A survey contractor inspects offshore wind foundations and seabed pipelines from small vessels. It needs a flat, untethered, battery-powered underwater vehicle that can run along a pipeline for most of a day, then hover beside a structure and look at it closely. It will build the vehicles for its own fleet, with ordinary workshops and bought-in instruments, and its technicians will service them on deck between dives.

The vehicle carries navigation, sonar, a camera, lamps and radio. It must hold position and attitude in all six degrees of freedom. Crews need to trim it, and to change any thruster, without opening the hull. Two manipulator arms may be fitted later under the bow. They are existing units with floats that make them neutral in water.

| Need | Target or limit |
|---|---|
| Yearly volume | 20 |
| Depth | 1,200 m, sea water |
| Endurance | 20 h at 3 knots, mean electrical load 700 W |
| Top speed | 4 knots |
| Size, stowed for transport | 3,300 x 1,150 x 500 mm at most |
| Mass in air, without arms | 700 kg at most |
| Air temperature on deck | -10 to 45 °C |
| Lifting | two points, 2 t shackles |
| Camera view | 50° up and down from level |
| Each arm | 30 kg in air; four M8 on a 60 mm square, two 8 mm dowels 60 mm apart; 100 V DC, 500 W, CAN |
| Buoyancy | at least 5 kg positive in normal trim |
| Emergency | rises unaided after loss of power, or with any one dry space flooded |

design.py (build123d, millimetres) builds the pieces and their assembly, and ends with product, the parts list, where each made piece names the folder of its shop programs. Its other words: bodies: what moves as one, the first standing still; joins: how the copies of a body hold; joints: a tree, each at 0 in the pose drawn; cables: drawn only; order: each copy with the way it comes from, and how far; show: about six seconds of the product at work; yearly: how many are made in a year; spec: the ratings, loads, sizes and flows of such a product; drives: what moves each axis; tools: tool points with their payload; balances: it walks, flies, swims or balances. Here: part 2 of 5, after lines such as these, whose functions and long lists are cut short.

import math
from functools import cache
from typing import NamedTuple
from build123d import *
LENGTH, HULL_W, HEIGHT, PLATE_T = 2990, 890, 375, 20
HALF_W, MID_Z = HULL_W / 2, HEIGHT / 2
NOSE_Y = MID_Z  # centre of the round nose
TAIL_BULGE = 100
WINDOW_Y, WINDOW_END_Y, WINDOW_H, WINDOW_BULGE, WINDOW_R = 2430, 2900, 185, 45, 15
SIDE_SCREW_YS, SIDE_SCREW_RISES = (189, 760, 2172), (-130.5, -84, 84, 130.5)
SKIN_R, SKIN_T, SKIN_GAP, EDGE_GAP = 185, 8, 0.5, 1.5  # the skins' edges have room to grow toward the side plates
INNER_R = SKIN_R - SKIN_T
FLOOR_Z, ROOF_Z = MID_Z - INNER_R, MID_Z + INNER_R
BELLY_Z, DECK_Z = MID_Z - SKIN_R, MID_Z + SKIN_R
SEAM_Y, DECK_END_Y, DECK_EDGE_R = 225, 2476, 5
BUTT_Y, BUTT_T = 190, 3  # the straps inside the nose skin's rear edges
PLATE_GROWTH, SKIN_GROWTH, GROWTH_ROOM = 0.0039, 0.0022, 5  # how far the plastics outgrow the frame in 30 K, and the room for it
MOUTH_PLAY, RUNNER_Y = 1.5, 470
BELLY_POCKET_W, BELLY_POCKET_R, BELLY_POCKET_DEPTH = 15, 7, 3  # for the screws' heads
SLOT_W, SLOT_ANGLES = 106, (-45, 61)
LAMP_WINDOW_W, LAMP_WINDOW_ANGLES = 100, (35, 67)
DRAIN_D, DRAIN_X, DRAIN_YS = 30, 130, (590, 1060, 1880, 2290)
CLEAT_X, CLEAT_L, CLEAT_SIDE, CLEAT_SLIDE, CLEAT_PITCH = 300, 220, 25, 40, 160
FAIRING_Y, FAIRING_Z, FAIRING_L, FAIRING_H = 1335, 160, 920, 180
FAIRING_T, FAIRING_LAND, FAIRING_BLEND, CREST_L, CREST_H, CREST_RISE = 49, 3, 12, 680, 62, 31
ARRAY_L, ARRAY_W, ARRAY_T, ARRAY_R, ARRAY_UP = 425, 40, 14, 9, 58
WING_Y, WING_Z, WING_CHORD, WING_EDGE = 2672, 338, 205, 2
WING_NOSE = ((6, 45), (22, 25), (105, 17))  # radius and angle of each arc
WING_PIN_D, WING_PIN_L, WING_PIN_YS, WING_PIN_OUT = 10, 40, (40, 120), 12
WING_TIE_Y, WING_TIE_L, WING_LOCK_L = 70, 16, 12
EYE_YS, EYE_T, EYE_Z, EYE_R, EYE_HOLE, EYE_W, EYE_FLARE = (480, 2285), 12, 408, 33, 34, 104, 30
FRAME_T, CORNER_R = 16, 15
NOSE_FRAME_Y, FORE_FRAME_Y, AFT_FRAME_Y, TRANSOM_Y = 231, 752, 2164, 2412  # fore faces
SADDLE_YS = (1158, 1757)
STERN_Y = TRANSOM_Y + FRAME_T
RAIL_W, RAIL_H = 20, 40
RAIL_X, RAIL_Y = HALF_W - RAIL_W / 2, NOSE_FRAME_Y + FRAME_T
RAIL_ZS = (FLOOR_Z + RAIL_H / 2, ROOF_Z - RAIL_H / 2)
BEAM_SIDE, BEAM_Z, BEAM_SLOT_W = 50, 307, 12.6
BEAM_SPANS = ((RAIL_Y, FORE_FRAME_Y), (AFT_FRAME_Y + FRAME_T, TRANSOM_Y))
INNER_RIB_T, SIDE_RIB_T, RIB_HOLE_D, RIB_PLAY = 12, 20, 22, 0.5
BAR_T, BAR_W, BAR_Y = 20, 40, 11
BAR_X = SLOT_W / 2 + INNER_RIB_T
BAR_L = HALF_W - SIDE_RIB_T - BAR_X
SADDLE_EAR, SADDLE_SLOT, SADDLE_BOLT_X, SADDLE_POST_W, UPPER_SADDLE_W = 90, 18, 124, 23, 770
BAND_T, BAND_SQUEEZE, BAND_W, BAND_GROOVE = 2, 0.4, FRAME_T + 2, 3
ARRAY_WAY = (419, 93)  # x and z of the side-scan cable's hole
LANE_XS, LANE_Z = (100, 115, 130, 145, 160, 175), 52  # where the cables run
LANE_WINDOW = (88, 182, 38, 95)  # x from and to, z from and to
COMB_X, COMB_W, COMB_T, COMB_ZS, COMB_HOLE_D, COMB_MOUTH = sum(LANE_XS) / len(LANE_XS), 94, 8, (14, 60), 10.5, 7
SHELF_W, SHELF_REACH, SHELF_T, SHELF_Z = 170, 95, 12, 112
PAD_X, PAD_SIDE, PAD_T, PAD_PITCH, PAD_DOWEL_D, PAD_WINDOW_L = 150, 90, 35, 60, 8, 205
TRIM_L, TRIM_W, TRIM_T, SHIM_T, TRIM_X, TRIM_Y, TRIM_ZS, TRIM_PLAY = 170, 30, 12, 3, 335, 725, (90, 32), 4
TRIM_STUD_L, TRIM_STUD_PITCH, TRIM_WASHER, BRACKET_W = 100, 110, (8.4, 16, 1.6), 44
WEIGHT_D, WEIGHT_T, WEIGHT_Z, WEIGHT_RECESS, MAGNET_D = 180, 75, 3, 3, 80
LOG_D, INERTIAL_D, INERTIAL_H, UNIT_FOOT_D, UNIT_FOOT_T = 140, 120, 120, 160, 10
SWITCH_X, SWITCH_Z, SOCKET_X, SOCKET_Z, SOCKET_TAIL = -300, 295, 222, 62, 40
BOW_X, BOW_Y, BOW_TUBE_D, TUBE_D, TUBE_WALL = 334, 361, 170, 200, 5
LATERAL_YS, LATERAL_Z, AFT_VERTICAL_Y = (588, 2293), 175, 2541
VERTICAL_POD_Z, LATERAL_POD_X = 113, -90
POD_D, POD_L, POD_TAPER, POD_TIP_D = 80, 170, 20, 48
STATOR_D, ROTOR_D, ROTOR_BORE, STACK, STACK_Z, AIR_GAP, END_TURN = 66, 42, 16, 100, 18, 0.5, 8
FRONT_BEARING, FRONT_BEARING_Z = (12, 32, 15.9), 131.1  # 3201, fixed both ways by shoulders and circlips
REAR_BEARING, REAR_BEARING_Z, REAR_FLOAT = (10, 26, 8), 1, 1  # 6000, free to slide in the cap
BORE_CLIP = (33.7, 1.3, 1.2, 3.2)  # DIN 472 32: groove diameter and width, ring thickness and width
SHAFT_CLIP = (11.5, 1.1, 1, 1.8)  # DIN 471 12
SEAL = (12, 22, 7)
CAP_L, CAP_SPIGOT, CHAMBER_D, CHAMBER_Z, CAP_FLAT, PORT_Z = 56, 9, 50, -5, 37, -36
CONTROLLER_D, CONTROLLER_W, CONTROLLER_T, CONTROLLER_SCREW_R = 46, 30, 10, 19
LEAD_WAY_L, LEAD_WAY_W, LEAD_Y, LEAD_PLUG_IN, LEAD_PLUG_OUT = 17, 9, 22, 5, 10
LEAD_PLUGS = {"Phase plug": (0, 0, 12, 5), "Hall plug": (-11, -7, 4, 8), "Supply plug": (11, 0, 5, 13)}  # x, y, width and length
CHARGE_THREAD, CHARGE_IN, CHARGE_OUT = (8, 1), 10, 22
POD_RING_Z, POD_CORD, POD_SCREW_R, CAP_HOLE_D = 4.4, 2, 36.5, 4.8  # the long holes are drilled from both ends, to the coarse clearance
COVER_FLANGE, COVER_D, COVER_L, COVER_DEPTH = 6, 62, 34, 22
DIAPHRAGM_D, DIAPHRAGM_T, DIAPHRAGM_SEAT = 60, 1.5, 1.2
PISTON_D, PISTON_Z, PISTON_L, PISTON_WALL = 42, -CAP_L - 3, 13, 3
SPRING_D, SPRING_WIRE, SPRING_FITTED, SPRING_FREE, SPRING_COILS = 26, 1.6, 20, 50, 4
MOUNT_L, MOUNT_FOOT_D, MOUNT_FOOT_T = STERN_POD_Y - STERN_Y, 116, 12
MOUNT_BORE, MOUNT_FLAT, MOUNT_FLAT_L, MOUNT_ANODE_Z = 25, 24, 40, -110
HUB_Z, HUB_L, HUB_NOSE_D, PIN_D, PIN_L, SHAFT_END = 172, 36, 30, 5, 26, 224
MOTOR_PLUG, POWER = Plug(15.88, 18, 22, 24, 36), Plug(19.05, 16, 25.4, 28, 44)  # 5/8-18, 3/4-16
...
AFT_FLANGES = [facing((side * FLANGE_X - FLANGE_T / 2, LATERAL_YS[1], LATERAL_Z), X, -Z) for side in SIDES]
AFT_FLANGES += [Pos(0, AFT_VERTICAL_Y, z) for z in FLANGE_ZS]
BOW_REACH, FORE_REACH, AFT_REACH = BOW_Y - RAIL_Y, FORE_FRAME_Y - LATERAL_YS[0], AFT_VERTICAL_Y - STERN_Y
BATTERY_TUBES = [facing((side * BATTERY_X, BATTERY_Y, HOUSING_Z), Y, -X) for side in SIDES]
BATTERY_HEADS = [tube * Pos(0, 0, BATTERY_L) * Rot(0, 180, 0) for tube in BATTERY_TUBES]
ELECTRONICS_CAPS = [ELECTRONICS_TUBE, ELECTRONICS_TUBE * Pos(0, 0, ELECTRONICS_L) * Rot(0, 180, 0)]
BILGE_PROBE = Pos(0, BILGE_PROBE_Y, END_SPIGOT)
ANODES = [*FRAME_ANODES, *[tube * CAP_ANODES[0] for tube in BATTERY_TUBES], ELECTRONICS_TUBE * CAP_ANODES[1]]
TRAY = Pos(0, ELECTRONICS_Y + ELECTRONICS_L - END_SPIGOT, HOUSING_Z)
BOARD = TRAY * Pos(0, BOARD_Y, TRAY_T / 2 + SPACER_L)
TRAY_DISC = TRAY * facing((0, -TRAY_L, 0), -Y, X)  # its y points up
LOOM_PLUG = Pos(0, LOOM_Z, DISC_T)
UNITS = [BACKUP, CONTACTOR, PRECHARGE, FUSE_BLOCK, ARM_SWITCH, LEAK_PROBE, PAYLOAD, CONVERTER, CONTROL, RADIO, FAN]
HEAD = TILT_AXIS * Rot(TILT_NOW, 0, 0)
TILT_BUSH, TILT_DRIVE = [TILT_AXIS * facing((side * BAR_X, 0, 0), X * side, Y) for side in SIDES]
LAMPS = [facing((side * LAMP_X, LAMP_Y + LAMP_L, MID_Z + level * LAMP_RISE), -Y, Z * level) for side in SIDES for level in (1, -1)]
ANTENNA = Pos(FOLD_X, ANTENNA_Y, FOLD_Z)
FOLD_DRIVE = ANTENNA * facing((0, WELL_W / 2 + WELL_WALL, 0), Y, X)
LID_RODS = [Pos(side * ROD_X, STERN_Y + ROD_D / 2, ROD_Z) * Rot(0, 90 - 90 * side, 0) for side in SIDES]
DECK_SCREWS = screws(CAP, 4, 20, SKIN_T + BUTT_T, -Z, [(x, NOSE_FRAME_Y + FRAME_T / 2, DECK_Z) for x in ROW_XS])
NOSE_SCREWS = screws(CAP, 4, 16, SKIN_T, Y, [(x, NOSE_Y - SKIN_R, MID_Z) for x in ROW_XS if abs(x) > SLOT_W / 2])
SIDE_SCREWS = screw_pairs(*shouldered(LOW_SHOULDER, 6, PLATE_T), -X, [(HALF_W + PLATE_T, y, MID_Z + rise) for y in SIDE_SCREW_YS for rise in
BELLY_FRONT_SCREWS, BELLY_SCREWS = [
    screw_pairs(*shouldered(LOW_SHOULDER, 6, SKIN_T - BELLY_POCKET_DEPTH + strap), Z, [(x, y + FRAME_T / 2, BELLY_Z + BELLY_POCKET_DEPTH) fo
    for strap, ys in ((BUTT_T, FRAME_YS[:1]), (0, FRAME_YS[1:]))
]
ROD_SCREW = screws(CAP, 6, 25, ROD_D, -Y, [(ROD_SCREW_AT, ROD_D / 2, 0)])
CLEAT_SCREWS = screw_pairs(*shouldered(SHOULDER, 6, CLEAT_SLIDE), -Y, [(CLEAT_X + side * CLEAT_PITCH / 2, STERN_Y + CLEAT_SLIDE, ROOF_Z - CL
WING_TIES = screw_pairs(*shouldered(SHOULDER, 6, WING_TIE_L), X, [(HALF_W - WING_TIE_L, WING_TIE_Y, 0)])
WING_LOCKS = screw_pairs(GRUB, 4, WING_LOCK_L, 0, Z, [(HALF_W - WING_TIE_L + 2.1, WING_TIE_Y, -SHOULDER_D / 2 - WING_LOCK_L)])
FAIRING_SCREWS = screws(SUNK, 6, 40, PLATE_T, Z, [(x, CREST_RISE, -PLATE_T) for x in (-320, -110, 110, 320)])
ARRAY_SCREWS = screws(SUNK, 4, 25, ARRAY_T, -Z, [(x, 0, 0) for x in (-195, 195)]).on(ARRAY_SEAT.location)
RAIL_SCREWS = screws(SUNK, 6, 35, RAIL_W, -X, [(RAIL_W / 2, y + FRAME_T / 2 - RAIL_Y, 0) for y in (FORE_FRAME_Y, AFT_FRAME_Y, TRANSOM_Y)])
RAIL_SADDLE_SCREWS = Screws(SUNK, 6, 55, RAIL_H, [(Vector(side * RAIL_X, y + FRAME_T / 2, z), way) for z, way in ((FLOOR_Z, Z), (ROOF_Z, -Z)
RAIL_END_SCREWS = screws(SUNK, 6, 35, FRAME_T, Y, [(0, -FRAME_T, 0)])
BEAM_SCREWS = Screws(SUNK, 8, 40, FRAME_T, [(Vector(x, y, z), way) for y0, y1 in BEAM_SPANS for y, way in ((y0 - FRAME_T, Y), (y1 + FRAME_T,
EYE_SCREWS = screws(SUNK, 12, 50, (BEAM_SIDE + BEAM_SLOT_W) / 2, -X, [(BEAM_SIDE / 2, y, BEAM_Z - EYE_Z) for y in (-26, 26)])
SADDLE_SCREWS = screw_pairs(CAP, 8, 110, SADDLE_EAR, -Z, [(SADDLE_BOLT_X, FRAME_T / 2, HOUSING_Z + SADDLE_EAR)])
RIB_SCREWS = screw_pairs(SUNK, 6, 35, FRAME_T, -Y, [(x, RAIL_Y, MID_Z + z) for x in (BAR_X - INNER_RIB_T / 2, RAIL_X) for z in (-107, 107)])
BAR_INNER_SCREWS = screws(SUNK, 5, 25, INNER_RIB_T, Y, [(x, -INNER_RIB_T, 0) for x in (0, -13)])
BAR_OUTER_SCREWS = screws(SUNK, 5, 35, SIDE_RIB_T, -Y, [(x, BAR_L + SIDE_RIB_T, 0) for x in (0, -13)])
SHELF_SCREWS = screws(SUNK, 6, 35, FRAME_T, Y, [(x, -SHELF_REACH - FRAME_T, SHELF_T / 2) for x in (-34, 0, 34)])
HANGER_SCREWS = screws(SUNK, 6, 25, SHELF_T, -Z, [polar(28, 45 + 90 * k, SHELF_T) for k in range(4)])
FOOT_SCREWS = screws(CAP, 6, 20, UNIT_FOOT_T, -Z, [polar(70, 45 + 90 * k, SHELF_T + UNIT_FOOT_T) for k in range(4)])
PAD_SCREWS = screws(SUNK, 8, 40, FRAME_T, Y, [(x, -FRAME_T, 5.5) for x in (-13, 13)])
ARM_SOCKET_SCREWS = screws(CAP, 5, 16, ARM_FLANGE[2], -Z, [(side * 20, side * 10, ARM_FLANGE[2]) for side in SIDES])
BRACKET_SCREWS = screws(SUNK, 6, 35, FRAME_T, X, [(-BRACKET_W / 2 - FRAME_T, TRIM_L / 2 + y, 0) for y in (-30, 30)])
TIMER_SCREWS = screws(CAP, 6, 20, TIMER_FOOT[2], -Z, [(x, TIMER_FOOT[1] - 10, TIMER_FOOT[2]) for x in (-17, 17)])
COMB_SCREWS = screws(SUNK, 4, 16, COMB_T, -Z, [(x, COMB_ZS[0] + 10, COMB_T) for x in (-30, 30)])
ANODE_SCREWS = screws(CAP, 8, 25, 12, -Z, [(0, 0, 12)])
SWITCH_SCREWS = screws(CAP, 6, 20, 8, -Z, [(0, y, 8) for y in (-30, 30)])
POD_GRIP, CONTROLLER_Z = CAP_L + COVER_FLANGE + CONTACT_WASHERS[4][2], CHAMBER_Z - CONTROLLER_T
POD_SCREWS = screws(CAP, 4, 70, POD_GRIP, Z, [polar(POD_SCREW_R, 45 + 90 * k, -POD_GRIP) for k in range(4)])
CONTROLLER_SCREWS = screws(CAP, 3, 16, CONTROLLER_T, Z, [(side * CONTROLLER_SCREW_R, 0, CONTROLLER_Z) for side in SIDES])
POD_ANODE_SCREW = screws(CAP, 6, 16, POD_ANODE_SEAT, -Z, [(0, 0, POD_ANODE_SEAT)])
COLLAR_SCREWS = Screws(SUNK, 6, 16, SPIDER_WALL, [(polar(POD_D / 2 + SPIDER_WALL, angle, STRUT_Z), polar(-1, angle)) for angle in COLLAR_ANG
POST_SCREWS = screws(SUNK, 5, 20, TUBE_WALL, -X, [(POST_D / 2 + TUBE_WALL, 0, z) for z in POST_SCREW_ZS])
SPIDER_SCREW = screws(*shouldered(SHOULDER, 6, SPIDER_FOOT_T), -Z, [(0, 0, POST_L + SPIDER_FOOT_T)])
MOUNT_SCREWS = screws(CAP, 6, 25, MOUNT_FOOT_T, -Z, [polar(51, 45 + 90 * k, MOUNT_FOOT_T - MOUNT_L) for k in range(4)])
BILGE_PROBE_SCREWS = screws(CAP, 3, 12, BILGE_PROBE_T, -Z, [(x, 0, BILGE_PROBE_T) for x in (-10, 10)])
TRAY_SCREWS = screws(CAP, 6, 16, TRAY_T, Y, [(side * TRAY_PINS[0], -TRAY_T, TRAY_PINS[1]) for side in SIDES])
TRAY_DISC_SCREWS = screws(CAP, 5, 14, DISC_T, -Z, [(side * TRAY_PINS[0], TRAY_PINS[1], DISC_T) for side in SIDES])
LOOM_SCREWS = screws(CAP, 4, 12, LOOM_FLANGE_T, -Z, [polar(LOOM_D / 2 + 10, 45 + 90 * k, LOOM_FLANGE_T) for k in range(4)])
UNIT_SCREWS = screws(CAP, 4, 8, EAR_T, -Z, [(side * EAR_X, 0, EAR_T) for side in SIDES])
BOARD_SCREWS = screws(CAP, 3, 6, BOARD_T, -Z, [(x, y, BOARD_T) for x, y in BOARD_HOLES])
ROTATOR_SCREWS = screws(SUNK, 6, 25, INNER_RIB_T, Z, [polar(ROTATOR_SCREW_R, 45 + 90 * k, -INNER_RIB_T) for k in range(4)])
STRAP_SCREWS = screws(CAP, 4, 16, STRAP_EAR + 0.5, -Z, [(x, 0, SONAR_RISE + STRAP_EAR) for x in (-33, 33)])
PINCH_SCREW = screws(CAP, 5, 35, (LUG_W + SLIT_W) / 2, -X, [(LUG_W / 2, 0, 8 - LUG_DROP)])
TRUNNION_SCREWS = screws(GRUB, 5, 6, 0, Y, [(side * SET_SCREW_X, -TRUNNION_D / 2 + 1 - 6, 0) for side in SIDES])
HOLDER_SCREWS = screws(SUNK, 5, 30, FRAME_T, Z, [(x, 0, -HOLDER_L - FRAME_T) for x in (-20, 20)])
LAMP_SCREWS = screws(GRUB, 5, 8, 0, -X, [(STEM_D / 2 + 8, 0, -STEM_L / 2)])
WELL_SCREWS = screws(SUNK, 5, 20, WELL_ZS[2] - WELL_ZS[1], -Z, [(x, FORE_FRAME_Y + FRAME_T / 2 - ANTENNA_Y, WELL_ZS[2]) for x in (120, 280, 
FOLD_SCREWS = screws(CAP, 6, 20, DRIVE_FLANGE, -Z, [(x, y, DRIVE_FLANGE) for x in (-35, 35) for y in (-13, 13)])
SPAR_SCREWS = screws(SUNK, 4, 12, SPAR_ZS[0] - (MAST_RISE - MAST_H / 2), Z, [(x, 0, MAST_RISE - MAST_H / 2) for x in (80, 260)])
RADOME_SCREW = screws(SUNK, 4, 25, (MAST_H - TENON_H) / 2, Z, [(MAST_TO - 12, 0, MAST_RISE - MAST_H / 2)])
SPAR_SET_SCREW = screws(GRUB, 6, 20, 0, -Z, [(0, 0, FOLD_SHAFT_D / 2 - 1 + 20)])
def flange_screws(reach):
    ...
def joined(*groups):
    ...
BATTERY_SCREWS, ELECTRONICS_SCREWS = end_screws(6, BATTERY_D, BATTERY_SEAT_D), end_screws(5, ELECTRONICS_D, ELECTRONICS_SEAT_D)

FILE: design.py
SCREWS = {
    "Deck screw": DECK_SCREWS,
    "Nose screw": NOSE_SCREWS,
    "Side plate screw": SIDE_SCREWS,
    "Belly front screw": BELLY_FRONT_SCREWS,
    "Belly screw": BELLY_SCREWS,
    "Cleat screw": CLEAT_SCREWS,
    "Lid rod screw": ROD_SCREW.on(*LID_RODS),
    "Wing tie": WING_TIES.on(WING),
    "Wing lock screw": WING_LOCKS.on(WING),
    "Fairing screw": FAIRING_SCREWS.on(*FAIRINGS),
    "Array screw": ARRAY_SCREWS.on(*FAIRINGS),
    "Rail screw": RAIL_SCREWS.on(*RAILS),
    "Rail saddle screw": RAIL_SADDLE_SCREWS,
    "Rail end screw": RAIL_END_SCREWS.on(*RAILS),
    "Beam screw": BEAM_SCREWS,
    "Eye bolt": EYE_SCREWS.on(*EYES),
    "Saddle bolt": SADDLE_SCREWS.on(*map(station, SADDLE_YS)),
    "Rib screw": RIB_SCREWS,
    "Inner bar screw": BAR_INNER_SCREWS.on(*NOSE_BARS),
    "Outer bar screw": BAR_OUTER_SCREWS.on(*NOSE_BARS),
    "Shelf screw": SHELF_SCREWS.on(*SHELVES),
    "Hanger screw": HANGER_SCREWS.on(*SHELVES),
    "Foot screw": FOOT_SCREWS.on(*SHELVES),
    "Pad screw": PAD_SCREWS.on(*PADS),
    "Arm socket screw": ARM_SOCKET_SCREWS.on(*ARM_SOCKETS),
    "Bracket screw": BRACKET_SCREWS.on(*BRACKETS),
    "Timer screw": TIMER_SCREWS.on(TIMER),
    "Comb screw": COMB_SCREWS.on(*COMBS),
    "Anode screw": ANODE_SCREWS.on(*ANODES),
    "Switch screw": SWITCH_SCREWS.on(STOP_SWITCH),
    "Socket screw": SWITCH_SCREWS.on(CHARGING_SOCKET),
    "Pod screw": POD_SCREWS.on(*PODS),
    "Controller screw": CONTROLLER_SCREWS.on(*PODS),
    "Pod anode screw": POD_ANODE_SCREW.on(*POD_ANODES),
    "Mount screw": MOUNT_SCREWS.on(*STERN_PODS),
    "Collar screw": COLLAR_SCREWS.on(*PODS),
    "Post screw": POST_SCREWS.on(*POSTS),
    "Spider screw": SPIDER_SCREW.on(*POSTS),
    "Flange screw": joined(flange_screws(BOW_REACH).on(*BOW_FLANGES), flange_screws(FORE_REACH).on(*FORE_FLANGES), flange_screws(AFT_REACH).on(*AFT_FLANGES)),
    "End cap screw": BATTERY_SCREWS.on(*BATTERY_HEADS, *BATTERY_TUBES),
    "Probe screw": BILGE_PROBE_SCREWS.on(BILGE_PROBE).on(*BATTERY_HEADS),
    "Electronics cap screw": ELECTRONICS_SCREWS.on(*ELECTRONICS_CAPS),
    "Tray screw": TRAY_SCREWS.on(TRAY),
    "Tray disc screw": TRAY_DISC_SCREWS.on(TRAY_DISC),
    "Loom screw": LOOM_SCREWS.on(TRAY_DISC * LOOM_PLUG),
    "Unit screw": UNIT_SCREWS.on(*[unit.place for unit in UNITS]),
    "Board screw": BOARD_SCREWS.on(BOARD),
    "Tilt screw": ROTATOR_SCREWS.on(TILT_BUSH, TILT_DRIVE),
    "Strap screw": STRAP_SCREWS.on(HEAD),
    "Pinch screw": PINCH_SCREW.on(HEAD),
    "Trunnion set screw": TRUNNION_SCREWS.on(HEAD),
    "Holder screw": HOLDER_SCREWS.on(*LAMPS),
    "Holder set screw": LAMP_SCREWS.on(*LAMPS),
    "Antenna tray screw": WELL_SCREWS.on(ANTENNA),
    "Fold drive screw": FOLD_SCREWS.on(FOLD_DRIVE),
    "Spar screw": SPAR_SCREWS.on(ANTENNA),
    "Radome screw": RADOME_SCREW.on(ANTENNA),
    "Spar set screw": SPAR_SET_SCREW.on(ANTENNA),
}
WASHERS = {"Pod screw": "Pod washer", "End cap screw": "End cap washer", "Electronics cap screw": "Electronics cap washer"}


# ================================================================ hull
def plate_travel(y):
    """The middle column of screws fixes a plate fore and aft; at that station it moves so far each way."""
    return math.ceil(PLATE_GROWTH * abs(y - SIDE_SCREW_YS[1]))


def plate_rise(z):
    """Its runner fixes it in height; up there it moves so far each way."""
    return round(PLATE_GROWTH * (z - FLOOR_Z), 1)


def side_plate_outline():
    with BuildSketch() as sketch:
        with BuildLine():
            Line((NOSE_Y, 0), (LENGTH - TAIL_BULGE, 0))
            ThreePointArc((LENGTH - TAIL_BULGE, 0), (LENGTH, MID_Z), (LENGTH - TAIL_BULGE, HEIGHT))
            Line((LENGTH - TAIL_BULGE, HEIGHT), (NOSE_Y, HEIGHT))
            ThreePointArc((NOSE_Y, HEIGHT), (0, MID_Z), (NOSE_Y, 0))
        make_face()
        for y in LATERAL_YS:  # a mouth clears its liner's bore from -10 to 45 C, so that the thruster passes
            with Locations((y, LATERAL_Z)):
                SlotCenterToCenter(2 * plate_travel(y), TUBE_D - 2 * (TUBE_WALL - MOUTH_PLAY), mode=Mode.SUBTRACT)
        with BuildSketch(mode=Mode.SUBTRACT) as opening:
            low, high, end = MID_Z - WINDOW_H / 2, MID_Z + WINDOW_H / 2, WINDOW_END_Y - WINDOW_BULGE
            with BuildLine():
                Polyline((end, high), (WINDOW_Y, high), (WINDOW_Y, low), (end, low))
                ThreePointArc((end, low), (WINDOW_END_Y, MID_Z), (end, high))
            make_face()
            fillet(opening.vertices(), WINDOW_R)
    return sketch.sketch


def side_plate_bores(side):
    place, near = SIDE_PLATES[side < 0], lambda at: at.X * side > 0
    tail = spot(FAIRINGS[side < 0], ARRAY_TAIL)
    return [
        *SCREWS["Wing tie"].where(near).within(place).threads(),
        *SCREWS["Fairing screw"].where(near).within(place).clear(),
        Bore(Vector(0, tail.Y, tail.Z), X * side, PLUG_WAY_D, PLATE_T),  # side-scan cable
        *[Bore(Vector(0, WING_Y + y, WING_Z), X * side, WING_PIN_D + 0.1, WING_PIN_OUT + 1, True) for y in WING_PIN_YS],
    ]


def plate_slot(y, z):
    """A screw's slot, as its middle, the way from there to one end, and its width. It is free in height, so that the screw bears no weight."""
    if plate_travel(y):
        return Vector(y, z), Vector(plate_travel(y), 0), SHOULDER_D + PIN_PLAY + 2 * plate_rise(z)
    return Vector(y, z), Vector(0, plate_rise(z)), SHOULDER_D + PIN_PLAY


PLATE_SLOTS = [plate_slot(y, MID_Z + rise) for y in SIDE_SCREW_YS for rise in SIDE_SCREW_RISES]


def make_port_plate():
    with BuildPart() as part:
        add(plate(side_plate_outline(), Plane.YZ, PLATE_T, side_plate_bores(1)))
        with BuildSketch(Plane.YZ):
            for middle, reach, width in PLATE_SLOTS:
                SlotCenterPoint(middle, middle + reach, width)
        extrude(amount=PLATE_T, mode=Mode.SUBTRACT)
    return part.part


def make_starboard_plate():
    with BuildPart() as part:
        add(make_port_plate())
        mirror(about=Plane.YZ, mode=Mode.REPLACE)
    return part.part


def runner_outline():
    with BuildSketch() as sketch:
        Rectangle(DECK_END_Y - RUNNER_Y, FLOOR_Z, align=Align.MIN)
    return sketch.sketch


def make_runner():
    """It is welded from below along a side plate's foot. The lower rail stands on it, with 0.08 MPa, and so bears the vehicle straight to the ground."""
    return plate(runner_outline(), Plane.YZ, RAIL_W)


def skin_play(x):
    """A skin grows crosswise from its middle; so far out it moves so far each way."""
    return math.ceil(10 * SKIN_GROWTH * abs(x)) / 10


def row_slots(row, mode=Mode.SUBTRACT):
    """A row's holes in the sketch that is being drawn, long enough for the skin to grow crosswise."""
    for bore in row.clear():
        with Locations((bore.at.X, bore.at.Y)):
            SlotCenterToCenter(2 * skin_play(bore.at.X), bore.d, mode=mode)


def skin_blank():
    """What deck and belly share: the sheet with its three tunnel mouths."""
    with BuildSketch() as sketch:
        with Locations((0, SEAM_Y)):
            Rectangle(HULL_W - 2 * EDGE_GAP, DECK_END_Y - SEAM_Y, align=(Align.CENTER, Align.MIN))
        with Locations(*[(side * BOW_X, BOW_Y) for side in SIDES]):
            Circle(BOW_TUBE_D / 2 + EDGE_GAP, mode=Mode.SUBTRACT)
        with Locations((0, AFT_VERTICAL_Y)):
            Circle(TUBE_D / 2 + GROWTH_ROOM, mode=Mode.SUBTRACT)
    return sketch.sketch


def deck_outline():
    with BuildSketch() as sketch:
        add(skin_blank())
        window(*RECESS_XS, ANTENNA_Y - RECESS_W / 2, ANTENNA_Y + RECESS_W / 2, 1)
        row_slots(DECK_SCREWS)
        for y, room in zip(EYE_YS, (2 * SKIN_GAP, GROWTH_ROOM)):
            with Locations((0, y)):
                Rectangle(EYE_T + 2 * SKIN_GAP, EYE_W + 2 * room, mode=Mode.SUBTRACT)
    return sketch.sketch


# The foremost row of screws fixes the belly fore and aft; it grows aft along slots at the others: x, y and travel each way
BELLY_SLOTS = [(at.X, at.Y, math.ceil(SKIN_GROWTH * (at.Y - NOSE_FRAME_Y - FRAME_T / 2))) for at, _ in BELLY_FRONT_SCREWS.seats + BELLY_SCREWS.seats]


def belly_outline():
    with BuildSketch() as sketch:
        add(skin_blank())
        for shelf, d in zip(SHELVES, (WEIGHT_D, LOG_D)):
            with Locations((0, shelf.position.Y)):
                Circle(d / 2 + GROWTH_ROOM, mode=Mode.SUBTRACT)
        window(PAD_X - PAD_SIDE / 2 - 2, PAD_X + PAD_SIDE / 2 + 2, RAIL_Y - 2, RAIL_Y + PAD_WINDOW_L, 3, SIDES)  # an arm's pad, and its socket behind it
        window(SLAB_X, HULL_W, RUNNER_Y - GROWTH_ROOM, LENGTH, 3, SIDES)
        window(TRIM_X - TRIM_L / 2 - TRIM_PLAY, HULL_W, TRIM_Y - TRIM_W / 2 - TRIM_PLAY, TRIM_Y + TRIM_W / 2 + TRIM_PLAY, 3, SIDES)
        with Locations(*[(side * DRAIN_X, y) for side in SIDES for y in DRAIN_YS]):
            Circle(DRAIN_D / 2, mode=Mode.SUBTRACT)
        for x, y, travel in BELLY_SLOTS:
            with Locations((x, y)):
                if travel:
                    SlotCenterToCenter(2 * travel, SHOULDER_D + PIN_PLAY + 2 * skin_play(x), rotation=90, mode=Mode.SUBTRACT)
                else:
                    SlotCenterToCenter(2 * skin_play(x), SHOULDER_D + PIN_PLAY, mode=Mode.SUBTRACT)
    return sketch.sketch


DECK, BELLY = Pos(0, 0, ROOF_Z), Pos(0, 0, BELLY_Z)
NOSE_FLAT = SEAM_Y - SKIN_GAP - NOSE_Y
NOSE_OPENINGS = [(0, SLOT_W, *SLOT_ANGLES)] + [(side * LAMP_X, LAMP_WINDOW_W, *sorted(level * a for a in LAMP_WINDOW_ANGLES)) for side in SIDES for level in (1, -1)]


def make_deck():
    with BuildPart() as part:
        extrude(deck_outline(), SKIN_T, dir=Z)
        fillet(part.edges().filter_by(Axis.X).group_by(Axis.Y)[-1].group_by(Axis.Z)[-1], DECK_EDGE_R)
    return part.part


def belly_pockets():
    with BuildSketch() as sketch:
        for x, y, travel in BELLY_SLOTS:
            with Locations((x, y)):
                RectangleRounded(BELLY_POCKET_W, BELLY_POCKET_W + 2 * travel, BELLY_POCKET_R)
    return sketch.sketch


def make_belly():
    """Its screws' heads are sunk, so that the vehicle stands on its runners."""
    with BuildPart() as part:
        extrude(belly_outline(), SKIN_T, dir=Z)
        extrude(belly_pockets(), BELLY_POCKET_DEPTH, dir=Z, mode=Mode.SUBTRACT)
    return part.part


def nose_outline(radius, back):
    """A half round about the nose's centre, with straight sides that reach so far behind it."""
    with BuildSketch() as sketch:
        with BuildLine():
            Polyline((0, -radius), (back, -radius), (back, radius), (0, radius))
            ThreePointArc((0, radius), (-radius, 0), (0, -radius))
        make_face()
    return sketch.sketch


def make_nose_skin():
    with BuildPart() as part:
        with BuildSketch(Plane.YZ):
            add(nose_outline(SKIN_R, NOSE_FLAT))
            add(nose_outline(INNER_R, NOSE_FLAT + 1), mode=Mode.SUBTRACT)
        extrude(amount=HALF_W - EDGE_GAP, both=True)
        for x, width, low, high in NOSE_OPENINGS:
            with BuildSketch(Plane.YZ.offset(x)):
                Polygon((0, 0), polar(2 * SKIN_R, 180 - high), polar(2 * SKIN_R, 180 - low), align=None)
            extrude(amount=width / 2, both=True, mode=Mode.SUBTRACT)
        with BuildSketch(Plane.XZ.offset(INNER_R - 1)):
            row_slots(NOSE_SCREWS.within(NOSE * Plane.XZ.location), Mode.ADD)
        extrude(amount=SKIN_T + 2, mode=Mode.SUBTRACT)
    return part.part


def butt_strap_outline(row):
    """It is glued inside a rear edge of the nose skin, and lies between the nose frame and the deck or belly, whose row of screws passes it."""
    with BuildSketch() as sketch:
        with Locations((0, BUTT_Y)):
            Rectangle(HULL_W - 2 * EDGE_GAP, RAIL_Y - SKIN_GAP - BUTT_Y, align=(Align.CENTER, Align.MIN))
        row_slots(row)
    return sketch.sketch


def make_upper_butt_strap():
    return plate(butt_strap_outline(DECK_SCREWS), Plane.XY, BUTT_T)


def make_lower_butt_strap():
    return plate(butt_strap_outline(BELLY_FRONT_SCREWS), Plane.XY, BUTT_T)


def between_straps(gap):
    """Trims the sketch that is being drawn about the nose's centre, so that the butt straps slide over it."""
    Rectangle(2 * HEIGHT, 2 * (INNER_R - BUTT_T - gap), mode=Mode.INTERSECT)


ROD_L = STERN_Y + ROD_D / 2 - FORE_FRAME_Y
ROD_BORES = ROD_SCREW.clear()


def make_lid_rod():
    """Pointed, it slides through plain holes; its bent handle lies on the transom under one screw."""
    with BuildPart() as part:
        with BuildLine() as path:
            FilletPolyline((0, -ROD_L), (0, 0), (ROD_HANDLE, 0), radius=ROD_BEND_R)
        with BuildSketch(Plane.XZ.offset(ROD_L)):
            Circle(ROD_D / 2)
        sweep(path=path.line)
        chamfer(part.faces().filter_by(GeomType.PLANE).edges(), ROD_POINT)
        drill(ROD_BORES)
    return part.part


CLEAT_BORES = [Bore(Vector(CLEAT_SIDE / 2, (CLEAT_L + side * CLEAT_PITCH) / 2, 0), -X, SHOULDER_D + 2.5, CLEAT_SIDE) for side in SIDES]


def make_deck_cleat():
    return bar(CLEAT_SIDE, CLEAT_L, CLEAT_SIDE, CLEAT_BORES)


FAIRING_BORES = [*FAIRING_SCREWS.threads(), *ARRAY_SCREWS.threads(), Bore(Vector(0, ARRAY_TAIL.Y, 0), Z, PLUG_WAY_D, ARRAY_TAIL.Z + 6)]


def array_outline(play=0):
    with BuildSketch() as sketch:
        RectangleRounded(ARRAY_L - play, ARRAY_W - play, ARRAY_R)
    return sketch.sketch


def make_fairing():
    with BuildPart() as part:
        with BuildSketch(Plane.XY.offset(2 * FAIRING_LAND - FAIRING_T)):  # the slopes run on through the foot
            with Locations((0, -CREST_RISE)):
                Rectangle(2 * FAIRING_L - CREST_L, 2 * FAIRING_H - CREST_H)
        with BuildSketch(Plane.XY.offset(FAIRING_T)):
            with Locations((0, CREST_RISE)):
                Rectangle(CREST_L, CREST_H)
        loft(ruled=True)
        fillet(part.edges().filter_by(lambda edge: edge.center().Z > 0), FAIRING_BLEND)
        Box(FAIRING_L, FAIRING_H, 2 * FAIRING_T, align=UP, mode=Mode.INTERSECT)
        extrude(ARRAY_SEAT * array_outline(), -ARRAY_T, mode=Mode.SUBTRACT)
        drill(FAIRING_BORES)
    return part.part


def make_side_scan_array():
    return plate(array_outline(1), ARRAY_SEAT.offset(-ARRAY_T), ARRAY_T, ARRAY_SCREWS.clear())


def wing_outline():
    """A symmetric foil of tangent arcs, from the nose aft, with a blunt trailing edge."""
    with BuildSketch() as sketch:
        with BuildLine():
            point, way = (0, 0), Y
            for radius, angle in WING_NOSE:
                arc = JernArc(point, way, radius, -angle)
                point, way = arc @ 1, arc % 1
            TangentArc(point, (WING_CHORD, WING_EDGE / 2), tangent=way)
            Line((WING_CHORD, WING_EDGE / 2), (WING_CHORD, 0))
            mirror(about=Plane.XZ)
        make_face()
    return sketch.sketch


WING_BORES = [
    *[Bore(Vector(side * HALF_W, y, 0), X * -side, WING_PIN_D + 0.1, WING_PIN_L - WING_PIN_OUT + 1, True) for side in SIDES for y in WING_PIN_YS],
    *[Bore(Vector(side * HALF_W, WING_TIE_Y, 0), X * -side, SHOULDER_HEAD_D + 0.5, WING_TIE_L + SHOULDER_HEAD_H + 1, True) for side in SIDES],
    *[tapped(at - way * 0.5, way, WING_LOCKS.d, 10, 10) for at, way in WING_LOCKS.seats],
]


def make_wing():
    return plate(wing_outline(), Plane.YZ.offset(-HALF_W), HULL_W, WING_BORES)


def eye_outline():
    foot, deck = BEAM_Z - BEAM_SIDE / 2 - EYE_Z, DECK_Z - EYE_Z
    shoulder = polar(EYE_R, 10)
    with BuildSketch() as sketch:
        with BuildLine():
            Polyline((0, foot), (EYE_W / 2, foot), (EYE_W / 2, deck + 1))
            flare = RadiusArc((EYE_W / 2, deck + 1), (EYE_R + 2, deck + 24), EYE_FLARE)
            Line(flare @ 1, shoulder)
            RadiusArc(shoulder, (0, EYE_R), -EYE_R)
            mirror(about=Plane.YZ)
        make_face()
        Circle(EYE_HOLE / 2, mode=Mode.SUBTRACT)
    return sketch.sketch


EYE_PLANE = Plane.YZ.offset(-EYE_T / 2)
EYE_BORES = [Bore(Vector(EYE_T / 2, at.Y, at.Z), way, 12.5, EYE_T) for at, way in EYE_SCREWS.seats]


def make_lifting_eye():
    return plate(eye_outline(), EYE_PLANE, EYE_T, EYE_BORES)


# ================================================================ frame
# Threads, countersinks and the anodes' seats are masked for anodising: the screws bond the whole frame to its four anodes.
def frame_blank():
    """The hull's inner section, notched for the rails."""
    with BuildSketch() as sketch:
        with Locations((0, MID_Z)):
            Rectangle(HULL_W, 2 * INNER_R)
        with Locations(*[(side * RAIL_X, z) for side in SIDES for z in RAIL_ZS]):
            Rectangle(RAIL_W, RAIL_H, mode=Mode.SUBTRACT)
    return sketch.sketch


def frame_bores(y):
    """The holes of the frame at that station: for each screw that passes it or ends in it."""
    place, bores = station(y), []
    inside = lambda p: y < p.Y < y + FRAME_T and FLOOR_Z < p.Z < ROOF_Z and abs(p.X) < HALF_W
    for name in ("Rail end screw", "Beam screw", "Rib screw", "Shelf screw", "Pad screw", "Bracket screw", "Flange screw", "Holder screw"):
        group = SCREWS[name]
        bores += group._replace(seats=[(at, way) for at, way in group.seats if inside(at + way)]).within(place).clear()
    for name in ("Deck screw", "Side plate screw", "Belly front screw", "Belly screw", "Rail screw", "Rail saddle screw", "Antenna tray screw", "Cleat screw", "Timer screw", "Comb screw", "Anode screw", "Switch screw", "Socket screw", "Mount screw", "Lid rod screw"):
        group = SCREWS[name]
        ending = group._replace(seats=[(at, way) for at, way in group.seats if inside(at + way * (group.grip + 1))]).within(place)
        bores += ending.threads(FRAME_T if abs(group.seats[0][1].Y) > 0.5 else 0)
    return bores


def stud_holes(piece, *trims):
    """The tapped holes for those stations' studs, in the piece that stands there."""
    places = [piece.inverse() * trim * stud for trim in trims for stud in TRIM_STUDS]
    return [tapped(place.position, heading(place, -Z), 8, FRAME_T, FRAME_T) for place in places]


ROD_WAYS = [Bore(Vector(side * ROD_X, 0, ROD_Z), Y, CLEARANCE[ROD_D], FRAME_T) for side in SIDES]
NOSE_FRAME_BORES = frame_bores(NOSE_FRAME_Y)
FORE_FRAME_BORES = frame_bores(FORE_FRAME_Y) + ROD_WAYS
AFT_FRAME_BORES = frame_bores(AFT_FRAME_Y) + ROD_WAYS
TRANSOM_BORES = frame_bores(TRANSOM_Y) + stud_holes(station(TRANSOM_Y), *TRIMS[2:])
LOWER_SADDLE_BORES = frame_bores(SADDLE_YS[0]) + SADDLE_SCREWS.threads()
UPPER_SADDLE_BORES = SADDLE_SCREWS.clear() + ROD_WAYS


def nose_frame_outline():
    with BuildSketch() as sketch:
        with Locations((0, MID_Z)):
            Rectangle(HULL_W, 2 * (INNER_R - BUTT_T))
        window(-44, 44, 140, 280)  # the camera head swings through
        window(*LANE_WINDOW[:3], 310, sides=SIDES)
        window(202, 252, 60, 310, sides=SIDES)
        window(272, 410, 155, 235, sides=SIDES)
    return sketch.sketch


def bulkhead_outline():
    with BuildSketch() as sketch:
        add(frame_blank())
        window(*LANE_WINDOW, sides=SIDES)
        window(-60, 60, 38, 95)
        window(-200, 200, 135, 270)
        window(250, 410, 145, 295, sides=SIDES)
        window(305, 395, 312, 345, sides=SIDES)
    return sketch.sketch


def fore_frame_outline():
    left, right = FOLD_X + WELL_XS[0] - WELL_WALL - 1, FOLD_X + WELL_XS[1] + WELL_WALL + 1
    with BuildSketch() as sketch:
        add(bulkhead_outline())
        for end, floor in ((right, WELL_ZS[1]), (FOLD_X + WELL_DEEP_TO + 1, WELL_ZS[0] - 1)):  # the antenna tray's seat
            with Locations((left, FOLD_Z + floor)):
                Rectangle(end - left, HEIGHT, align=Align.MIN, mode=Mode.SUBTRACT)
    return sketch.sketch

def transom_outline():
    with BuildSketch() as sketch:
        add(frame_blank())
        window(LANE_WINDOW[0], 190, LANE_WINDOW[2], 285, sides=SIDES)
        window(210, 255, 108, 325, sides=SIDES)
        window(-68, 68, 155, 235)
        window(335, 410, 250, 325, sides=SIDES)
        with Locations((0, VERTICAL_POD_Z + MOTOR_WAY_Z)):
            Circle(MOTOR_WAY_D / 2 + 1, mode=Mode.SUBTRACT)
        with Locations((SOCKET_X, SOCKET_Z)):
            Circle(POWER_WAY_D / 2, mode=Mode.SUBTRACT)
        with Locations(*[(side * (ROD_X + ROD_BEND_R / 2), ROD_Z) for side in SIDES]):  # for the lid rods' bends
            SlotCenterToCenter(ROD_BEND_R, CLEARANCE[ROD_D], mode=Mode.SUBTRACT)
    return sketch.sketch


def tube_seats(gap):
    """Cuts the three housings, with so much room round them, from the sketch that is being drawn."""
    with Locations(*[(side * BATTERY_X, HOUSING_Z) for side in SIDES]):
        Circle(BATTERY_D / 2 + gap, mode=Mode.SUBTRACT)
    with Locations((0, HOUSING_Z)):
        Circle(ELECTRONICS_D / 2 + gap, mode=Mode.SUBTRACT)


def lower_saddle_outline():
    with BuildSketch() as sketch:
        add(frame_blank())
        with Locations((0, HOUSING_Z)):  # open between its two posts, so that the housings lift out
            Rectangle(HULL_W - 2 * SADDLE_POST_W, HEIGHT, align=(Align.CENTER, Align.MIN), mode=Mode.SUBTRACT)
        with Locations((0, ROOF_Z - RAIL_H)):
            Rectangle(HULL_W, HEIGHT, align=(Align.CENTER, Align.MIN), mode=Mode.SUBTRACT)
        tube_seats(BAND_T - BAND_SQUEEZE - BAND_GROOVE)
        window(92, 158, 28, 70, sides=SIDES)
        with Locations(*[(side * ARRAY_WAY[0], ARRAY_WAY[1]) for side in SIDES]):
            Circle(PLUG_WAY_D / 2, mode=Mode.SUBTRACT)
    return sketch.sketch


def upper_saddle_outline():
    with BuildSketch() as sketch:
        with Locations((0, HOUSING_Z)):
            Rectangle(UPPER_SADDLE_W, ROOF_Z - HOUSING_Z, align=(Align.CENTER, Align.MIN))
        tube_seats(BAND_T - BAND_SQUEEZE - BAND_GROOVE)
        with Locations(*[(side * SADDLE_BOLT_X, HOUSING_Z + SADDLE_EAR) for side in SIDES]):
            Rectangle(SADDLE_SLOT, HEIGHT, align=(Align.CENTER, Align.MIN), mode=Mode.SUBTRACT)
        window(-95, 95, 305, 345)
    return sketch.sketch


def make_nose_frame():
    return plate(nose_frame_outline(), across(FRAME_T), FRAME_T, NOSE_FRAME_BORES)


def make_fore_frame():
    return plate(fore_frame_outline(), across(FRAME_T), FRAME_T, FORE_FRAME_BORES)


def make_aft_frame():
    return plate(bulkhead_outline(), across(FRAME_T), FRAME_T, AFT_FRAME_BORES)


def make_transom():
    return plate(transom_outline(), across(FRAME_T), FRAME_T, TRANSOM_BORES)


def make_lower_saddle():
    return plate(lower_saddle_outline(), across(FRAME_T), FRAME_T, LOWER_SADDLE_BORES)


def make_upper_saddle():
    return plate(upper_saddle_outline(), across(FRAME_T), FRAME_T, UPPER_SADDLE_BORES)


def band_section(tube_d):
    return sleeve(tube_d - 2 * BAND_GROOVE, tube_d - 2 * (BAND_GROOVE - BAND_T), 0, BAND_W)


def make_battery_band():
    return revolved(band_section(BATTERY_D))


def make_electronics_band():
    return revolved(band_section(ELECTRONICS_D))


RAIL_L = STERN_Y - RAIL_Y
RAIL_BORES = [
    *RAIL_SCREWS.clear(),
    *RAIL_END_SCREWS.threads(),
    *[bore for rail in RAILS[::2] for bore in RAIL_SADDLE_SCREWS.within(rail).where(lambda at: abs(at.X) + abs(at.Z) < RAIL_H).clear(RAIL_H / 2)],  # sunk from both sides, so that all four are alike
]


def make_rail():
    return bar(RAIL_W, RAIL_L, RAIL_H, RAIL_BORES)


def beam_slot(k):
    with BuildSketch() as sketch:
        with Locations((0, EYE_YS[k] - BEAM_SPANS[k][0])):
            SlotCenterToCenter(EYE_W + 1, BEAM_SLOT_W, rotation=90)
    return sketch.sketch


def beam_bores(k):
    y0, y1 = BEAM_SPANS[k]
    cheek, bolts = (BEAM_SIDE - BEAM_SLOT_W) / 2, EYE_SCREWS.on(EYES[k]).within(BEAMS[k])
    return [
        *BEAM_SCREWS.where(lambda at: y0 - 2 * FRAME_T < at.Y < y1 + 2 * FRAME_T).within(BEAMS[k]).threads(),
        *bolts.clear(cheek),
        *[tapped(at + way * BEAM_SIDE, -way, 12, cheek, cheek) for at, way in bolts.seats],
        Bore(Vector(BEAM_SIDE / 2, CROSS_STUD_YS[k] - y0, CROSS_STUD_Z - BEAM_Z), -X, CLEARANCE[10], BEAM_SIDE),
    ]


def lifting_beam(k):
    with BuildPart() as part:
        Box(BEAM_SIDE, BEAM_SPANS[k][1] - BEAM_SPANS[k][0], BEAM_SIDE, align=(Align.CENTER, Align.MIN, Align.CENTER))
        extrude(beam_slot(k), BEAM_SIDE, both=True, mode=Mode.SUBTRACT)
        drill(beam_bores(k))
    return part.part


def make_fore_beam():
    return lifting_beam(0)


def make_aft_beam():
    return lifting_beam(1)


def inner_rib_outline():
    """It bears the skin at the tip, and is a little clear of it above and below."""
    with BuildSketch() as sketch:
        with Locations((-RIB_PLAY, 0)):
            add(nose_outline(INNER_R - RIB_PLAY, NOSE_FRAME_Y - NOSE_Y + RIB_PLAY))
        between_straps(RIB_PLAY)
    return sketch.sketch


def side_rib_outline():
    with BuildSketch() as sketch:
        add(inner_rib_outline())
        window(-125, -20, -100, 100, 30)
    return sketch.sketch


INNER_RIB_BORES = [
    *RIB_SCREWS.where(lambda at: 0 < at.X < BAR_X).within(INNER_RIBS[0]).threads(),
    *BAR_INNER_SCREWS.on(NOSE_BARS[0]).within(INNER_RIBS[0]).clear(),
    *ROTATOR_SCREWS.on(TILT_BUSH).within(INNER_RIBS[0]).clear(),
    Bore(Vector(0, TILT_Y - NOSE_Y, 0), X, RIB_HOLE_D, INNER_RIB_T, reamed=True),
]
SIDE_RIB_BORES = [
    *RIB_SCREWS.where(lambda at: at.X > BAR_X).within(SIDE_RIBS[0]).threads(),
    *BAR_OUTER_SCREWS.on(NOSE_BARS[0]).within(SIDE_RIBS[0]).clear(),
    *SIDE_SCREWS.where(lambda at: at.X > 0 and at.Y < NOSE_FRAME_Y).within(SIDE_RIBS[0]).threads(SIDE_RIB_T),
    *NOSE_SCREWS.where(lambda at: at.X > BAR_X + BAR_L).within(SIDE_RIBS[0]).threads(),
]
NOSE_BAR_BORES = [
    *BAR_INNER_SCREWS.threads(),
    *BAR_OUTER_SCREWS.threads(),
    *NOSE_SCREWS._replace(grip=BAR_Y - NOSE_Y + SKIN_R).where(lambda at: 0 < at.X < BAR_X + BAR_L).within(NOSE_BARS[0]).threads(),
]


def make_inner_rib():
    return plate(inner_rib_outline(), Plane.YZ, INNER_RIB_T, INNER_RIB_BORES)


def make_side_rib():
    return plate(side_rib_outline(), Plane.YZ, SIDE_RIB_T, SIDE_RIB_BORES)


def make_nose_bar():
    return bar(BAR_W, BAR_L, BAR_T, NOSE_BAR_BORES)


def shelf_outline():
    with BuildSketch() as sketch:
        Circle(SHELF_W / 2)
        Rectangle(SHELF_W, SHELF_REACH, align=(Align.CENTER, Align.MAX))
    return sketch.sketch


SHELF_BORES = SHELF_SCREWS.threads() + HANGER_SCREWS.clear() + FOOT_SCREWS.threads(SHELF_T)
PAD_BORES = [  # an arm's foot goes on two dowels and four screws
    *PAD_SCREWS.threads(),
    *ARM_SOCKET_SCREWS.on(ARM_SOCKETS[0]).within(PADS[0]).threads(),
    *[tapped((x * PAD_PITCH / 2, (PAD_SIDE + y * PAD_PITCH) / 2, -PAD_T / 2), Z, 8, 16) for x in SIDES for y in SIDES],
    *[Bore(Vector(x * PAD_PITCH / 2, PAD_SIDE / 2, -PAD_T / 2), Z, PAD_DOWEL_D, PAD_T, reamed=True) for x in SIDES],
]
BRACKET_BORES = BRACKET_SCREWS.threads() + stud_holes(BRACKETS[0], TRIMS[0])


def make_payload_shelf():
    return plate(shelf_outline(), Plane.XY, SHELF_T, SHELF_BORES)


def make_arm_pad():
    return bar(PAD_SIDE, PAD_SIDE, PAD_T, PAD_BORES)


def trim_bores(thickness):
    return [Bore(Vector(0, (TRIM_L + side * TRIM_STUD_PITCH) / 2, thickness / 2), -Z, CLEARANCE[8], thickness) for side in SIDES]


def make_trim_weight():
    return bar(TRIM_W, TRIM_L, TRIM_T, trim_bores(TRIM_T))


def make_trim_shim():
    return bar(TRIM_W, TRIM_L, SHIM_T, trim_bores(SHIM_T))


def make_trim_bracket():
    return bar(BRACKET_W, TRIM_L, FRAME_T, BRACKET_BORES)


def comb_outline():
    """It holds the cables of one side clear of a frame's window; they snap in from above."""
    with BuildSketch() as sketch:
        with Locations((0, sum(COMB_ZS) / 2)):
            RectangleRounded(COMB_W, COMB_ZS[1] - COMB_ZS[0], 4)
        with Locations(*[(x - COMB_X, LANE_Z) for x in LANE_XS]):
            Circle(COMB_HOLE_D / 2, mode=Mode.SUBTRACT)
            Rectangle(COMB_MOUTH, COMB_W, align=(Align.CENTER, Align.MIN), mode=Mode.SUBTRACT)
    return sketch.sketch


def make_cable_comb():
    return plate(comb_outline(), Plane.XY, COMB_T, COMB_SCREWS.clear())


DROP_WEIGHT = Turned(sleeve(0, WEIGHT_D, 0, WEIGHT_T, 3).outside, [(0, 0), (0, WEIGHT_T - WEIGHT_RECESS), (MAGNET_D / 2 + 1, WEIGHT_T - WEIGHT_RECESS), (MAGNET_D / 2 + 2, WEIGHT_T)])


def make_drop_weight():
    return revolved(DROP_WEIGHT)


# ================================================================ thrusters
POD_R, STATOR_R, STACK_END = POD_D / 2, STATOR_D / 2, STACK_Z + STACK
BEARING_END, SEAL_Z = FRONT_BEARING_Z + FRONT_BEARING[2], POD_L - SEAL[2]
SEAT_R, SEAT_Z, THROAT_R = FRONT_BEARING[1] / 2, STACK_END + END_TURN + 1, 10
BORE_GROOVE = (BORE_CLIP[0] / 2, FRONT_BEARING_Z - BORE_CLIP[2], FRONT_BEARING_Z - BORE_CLIP[2] + BORE_CLIP[1])
SHAFT_GROOVE = (SHAFT_CLIP[0] / 2, BEARING_END + SHAFT_CLIP[2] - SHAFT_CLIP[1], BEARING_END + SHAFT_CLIP[2])
# Seats, seal lands, threads, the faces under anodes and contact washers, and the faces on which housing, cap and cover meet
# are masked for anodising, so that they keep their sizes and conduct: each pod is one piece of metal with its anode.
POD_HOUSING = Turned(
    [(POD_R - 0.5, 0), (POD_R, 0.5), (POD_R, POD_L - POD_TAPER), (POD_TIP_D / 2, POD_L, 22)],
    [
        *[(STATOR_R + 0.5, 0), (STATOR_R, 1.5), (STATOR_R, STACK_END), (STATOR_R - 3, STACK_END), (STATOR_R - 3, SEAT_Z)],
        *[(SEAT_R + 0.5, SEAT_Z), (SEAT_R, SEAT_Z + 0.5), *grooved(SEAT_R, [BORE_GROOVE]), (SEAT_R, BEARING_END)],
        *[(12.5, BEARING_END), (12.5, BEARING_END + 2), (THROAT_R, BEARING_END + 2), (THROAT_R, SEAL_Z)],
        *[(SEAL[1] / 2, SEAL_Z), (SEAL[1] / 2, POD_L - 1), (SEAL[1] / 2 + 0.4, POD_L)],
    ],
)
POD_HOUSING_BORES = POD_SCREWS.threads() + COLLAR_SCREWS.threads()
POD_GROOVE, SPIGOT_R, REAR_SEAT_R = ring_groove(STATOR_R, POD_RING_Z, POD_CORD), STATOR_R - 0.03, REAR_BEARING[1] / 2 + 0.01  # f7, G7
POD_CAP = Turned(
    [(POD_R - 0.5, -CAP_L), (POD_R, 0.5 - CAP_L), (POD_R, -0.5), (POD_R - 0.5, 0), (SPIGOT_R, 0), *grooved(SPIGOT_R, [POD_GROOVE]), (SPIGOT_R, CAP_SPIGOT - 1), (SPIGOT_R - 0.5, CAP_SPIGOT)],
    [
        *[(CHAMBER_D / 2 + 0.5, -CAP_L), (CHAMBER_D / 2, 0.5 - CAP_L), (CHAMBER_D / 2, CHAMBER_Z), (11, CHAMBER_Z), (11, REAR_BEARING_Z - REAR_FLOAT)],
        *[(REAR_SEAT_R, REAR_BEARING_Z - REAR_FLOAT), (REAR_SEAT_R, CAP_SPIGOT - 0.5), (REAR_SEAT_R + 0.5, CAP_SPIGOT)],
    ],
)
FLAT_W, POD_FLATS = 26, (POD_PORT, POD_FILLER, POD_VALVE)
POD_CAP_BORES = [Bore(Vector(at.X, at.Y, z), way, CAP_HOLE_D, CAP_L / 2) for z, way in ((-CAP_L, Z), (0, -Z)) for at, _ in POD_SCREWS.seats] + CONTROLLER_SCREWS.threads()
POD_CAP_PORTS = [
    tapped(POD_PORT.position, -X, MOTOR_PLUG.thread, 15, 15, MOTOR_PLUG.pitch),
    tapped(POD_FILLER.position, X, 6, 13, 13),
    tapped(POD_VALVE.position, -Y, CHARGE_THREAD[0], 13, 13, CHARGE_THREAD[1]),
]
COVER_Z, SPRING_Z = -CAP_L - COVER_FLANGE, PISTON_Z - PISTON_WALL - SPRING_FITTED
COVER_ROOM = [
    *[(SPRING_D / 2 + 0.5, SPRING_Z), (SPRING_D / 2 + 0.5, -CAP_L - COVER_DEPTH), (CHAMBER_D / 2, -CAP_L - COVER_DEPTH)],
    *[(CHAMBER_D / 2, -CAP_L - DIAPHRAGM_SEAT), (DIAPHRAGM_D / 2 + 1, -CAP_L - DIAPHRAGM_SEAT), (DIAPHRAGM_D / 2 + 1, -CAP_L)],
]
COVER_RIM = [(COVER_D / 2, COVER_Z), (POD_R - 0.5, COVER_Z), (POD_R, COVER_Z + 0.5), (POD_R, -CAP_L - 0.5), (POD_R - 0.5, -CAP_L)]
VENT_D = 5
POD_COVER = Turned(
    [(COVER_D / 2 - 12, -CAP_L - COVER_L), (COVER_D / 2, 12 - CAP_L - COVER_L, 12), *COVER_RIM],
    [(0, -CAP_L - COVER_L), (0, SPRING_Z), *COVER_ROOM],
)
COVER_VENTS = [Bore(Vector(0, side * COVER_D / 2, -CAP_L - 18), Y * -side, VENT_D, 12) for side in SIDES]
COVER_BORES = POD_SCREWS.clear(POD_GRIP - CAP_L) + COVER_VENTS + POD_ANODE_SCREW.on(POD_ANODE).threads(SPRING_Z + CAP_L + COVER_L)
FOOT_Z = MOUNT_FOOT_T - MOUNT_L
STERN_MOUNT = Turned(
    [*sleeve(0, MOUNT_FOOT_D, -MOUNT_L, FOOT_Z, 0.5).outside[:3], (MOUNT_FOOT_D / 2, FOOT_Z), (COVER_D / 2, FOOT_Z), COVER_RIM[0], (POD_R, COVER_Z), *COVER_RIM[3:]],
    [(MOUNT_BORE / 2, -MOUNT_L), (MOUNT_BORE / 2, SPRING_Z - 6), (0, SPRING_Z - 6), (0, SPRING_Z), *COVER_ROOM],
)
MOUNT_FOOT_BORES = MOUNT_SCREWS.clear() + [Bore(Vector(at.X, at.Y, -MOUNT_L), Z, 8, MOUNT_FOOT_T) for at, _ in POD_SCREWS.seats]
MOUNT_VENTS = COVER_VENTS + [vent._replace(at=Vector(0, vent.at.Y, SPRING_Z - 12), depth=20) for vent in COVER_VENTS]
MOUNT_ANODE_BORES = POD_ANODE_SCREW.on(MOUNT_ANODE).threads(12)
COVER_FACE_BORES = [Bore(Vector(at.X, at.Y, -CAP_L), -Z, CLEARANCE[4], COVER_FLANGE) for at, _ in POD_SCREWS.seats]
PISTON_FOOT = PISTON_Z - PISTON_L
PISTON = Turned(
    [(PISTON_D / 2, PISTON_FOOT), (PISTON_D / 2, PISTON_Z - 2), (PISTON_D / 2 - 2, PISTON_Z, 2)],
    [(SPRING_D / 2 + 1, PISTON_FOOT), (SPRING_D / 2 + 0.5, PISTON_FOOT + 0.5), (SPRING_D / 2 + 0.5, PISTON_Z - PISTON_WALL), (0, PISTON_Z - PISTON_WALL), (0, PISTON_Z)],
)
THREAD_Z = HUB_Z + HUB_L  # the washer seats on the shaft, and doesn't crush the hub
# The shaft's ground lands as (diameter, from, to): rear bearing, rotor, front bearing, seal and propeller
SHAFT_LANDS = [(REAR_BEARING[0] + 0.01, REAR_BEARING_Z, CAP_SPIGOT), (ROTOR_BORE - 0.04, STACK_Z - 2, STACK_END), (FRONT_BEARING[0] + 0.01, FRONT_BEARING_Z, SHAFT_GROOVE[1]), (SEAL[0] - 0.04, SHAFT_GROOVE[2], THREAD_Z)]
SHAFT_RELIEF = (3.1, THREAD_Z, THREAD_Z + 3)
SHAFT_BORES = [Bore(Vector(SEAL[0] / 2, 0, HUB_Z + PIN_D), -X, PIN_D, SEAL[0], reamed=True)]


def shaft_profile(stock=0):
    """The shaft, with so much stock for grinding on its lands."""
    (a, a0, a1), (b, b0, b1), (c, c0, c1), (d, d0, d1) = [(size / 2 + stock, z0, z1) for size, z0, z1 in SHAFT_LANDS]
    small, long = 0.5 + stock, 1.5 + 3 * stock  # lead-in chamfers
    rear = [(a - small, a0), (a, a0 + small), (a, a1), (7, a1), (7, b0), (b - small, b0), (b, b0 + long), (b, b1), (10, b1), (10, b1 + 4), (8, b1 + 4), (8, c0), (c, c0)]
    front = [(c, d1 - long)] if stock else [(c, c1), (SHAFT_GROOVE[0], c1), (SHAFT_GROOVE[0], d0), (d, d0), (d, d1 - long)]
    thread = [(d - small, d1), (SHAFT_RELIEF[0], d1), (SHAFT_RELIEF[0], SHAFT_RELIEF[2]), (4, SHAFT_RELIEF[2]), (4, SHAFT_END - 0.8), (3.2, SHAFT_END)]
    return Turned(rear + front + thread)


def make_pod_housing():
    return revolved(POD_HOUSING, POD_HOUSING_BORES)


def lead_plug_outline(name, grip=0):
    """One corner is cut off, so that it goes in one way only."""
    x, y, width, length = LEAD_PLUGS[name]
    with BuildSketch() as sketch:
        with Locations((x, y)):
            Rectangle(width + grip, length + grip)
        chamfer(sketch.vertices().group_by(Axis.X)[0].sort_by(Axis.Y)[0], 1)
    return sketch.sketch


def make_lead_plug(name):
    return plate(lead_plug_outline(name, 0.04), Plane.XY.offset(CONTROLLER_Z - LEAD_PLUG_OUT), LEAD_PLUG_OUT + LEAD_PLUG_IN)


def make_motor_controller():  # it lies in the oil, on the cap that the sea cools
    with BuildPart() as part:
        with BuildSketch(Plane.XY.offset(CONTROLLER_Z)):
            Circle(CONTROLLER_D / 2)
            Rectangle(2 * CONTROLLER_D, CONTROLLER_W, mode=Mode.INTERSECT)
        extrude(amount=CONTROLLER_T)
        for name in LEAD_PLUGS:
            extrude(Plane.XY.offset(CONTROLLER_Z) * lead_plug_outline(name), LEAD_PLUG_IN, dir=Z, mode=Mode.SUBTRACT)
        drill(CONTROLLER_SCREWS.clear())
    return part.part


def lead_ways():
    with BuildSketch() as sketch:
        with Locations(*[(0, side * (CONTROLLER_W + LEAD_WAY_W) / 2) for side in SIDES]):
            SlotOverall(LEAD_WAY_L, LEAD_WAY_W)
    return sketch.sketch


def make_pod_cap():
    with BuildPart() as part:
        revolve(section(POD_CAP), Axis.Z)
        with Locations(*POD_FLATS):
            Box(FLAT_W, POD_D, POD_R, align=UP, mode=Mode.SUBTRACT)
        extrude(Plane.XY.offset(CHAMBER_Z) * lead_ways(), CAP_SPIGOT - CHAMBER_Z, dir=Z, mode=Mode.SUBTRACT)
        drill(POD_CAP_BORES + POD_CAP_PORTS)
    return part.part


def make_pod_cover():
    return revolved(POD_COVER, COVER_BORES)


def make_stern_mount():
    with BuildPart() as part:
        revolve(section(STERN_MOUNT), Axis.Z)
        with Locations((-MOUNT_FLAT, 0, MOUNT_ANODE_Z)):  # the anode's seat
            Box(POD_R, POD_D, MOUNT_FLAT_L, align=(Align.MAX, Align.CENTER, Align.CENTER), mode=Mode.SUBTRACT)
        drill(COVER_FACE_BORES + MOUNT_FOOT_BORES + MOUNT_VENTS + MOUNT_ANODE_BORES)
    return part.part


def make_compensator_piston():
    return revolved(PISTON)


def make_compensator_spring():
    return revolved(sleeve(SPRING_D - 2 * SPRING_WIRE, SPRING_D, 0, SPRING_FITTED))
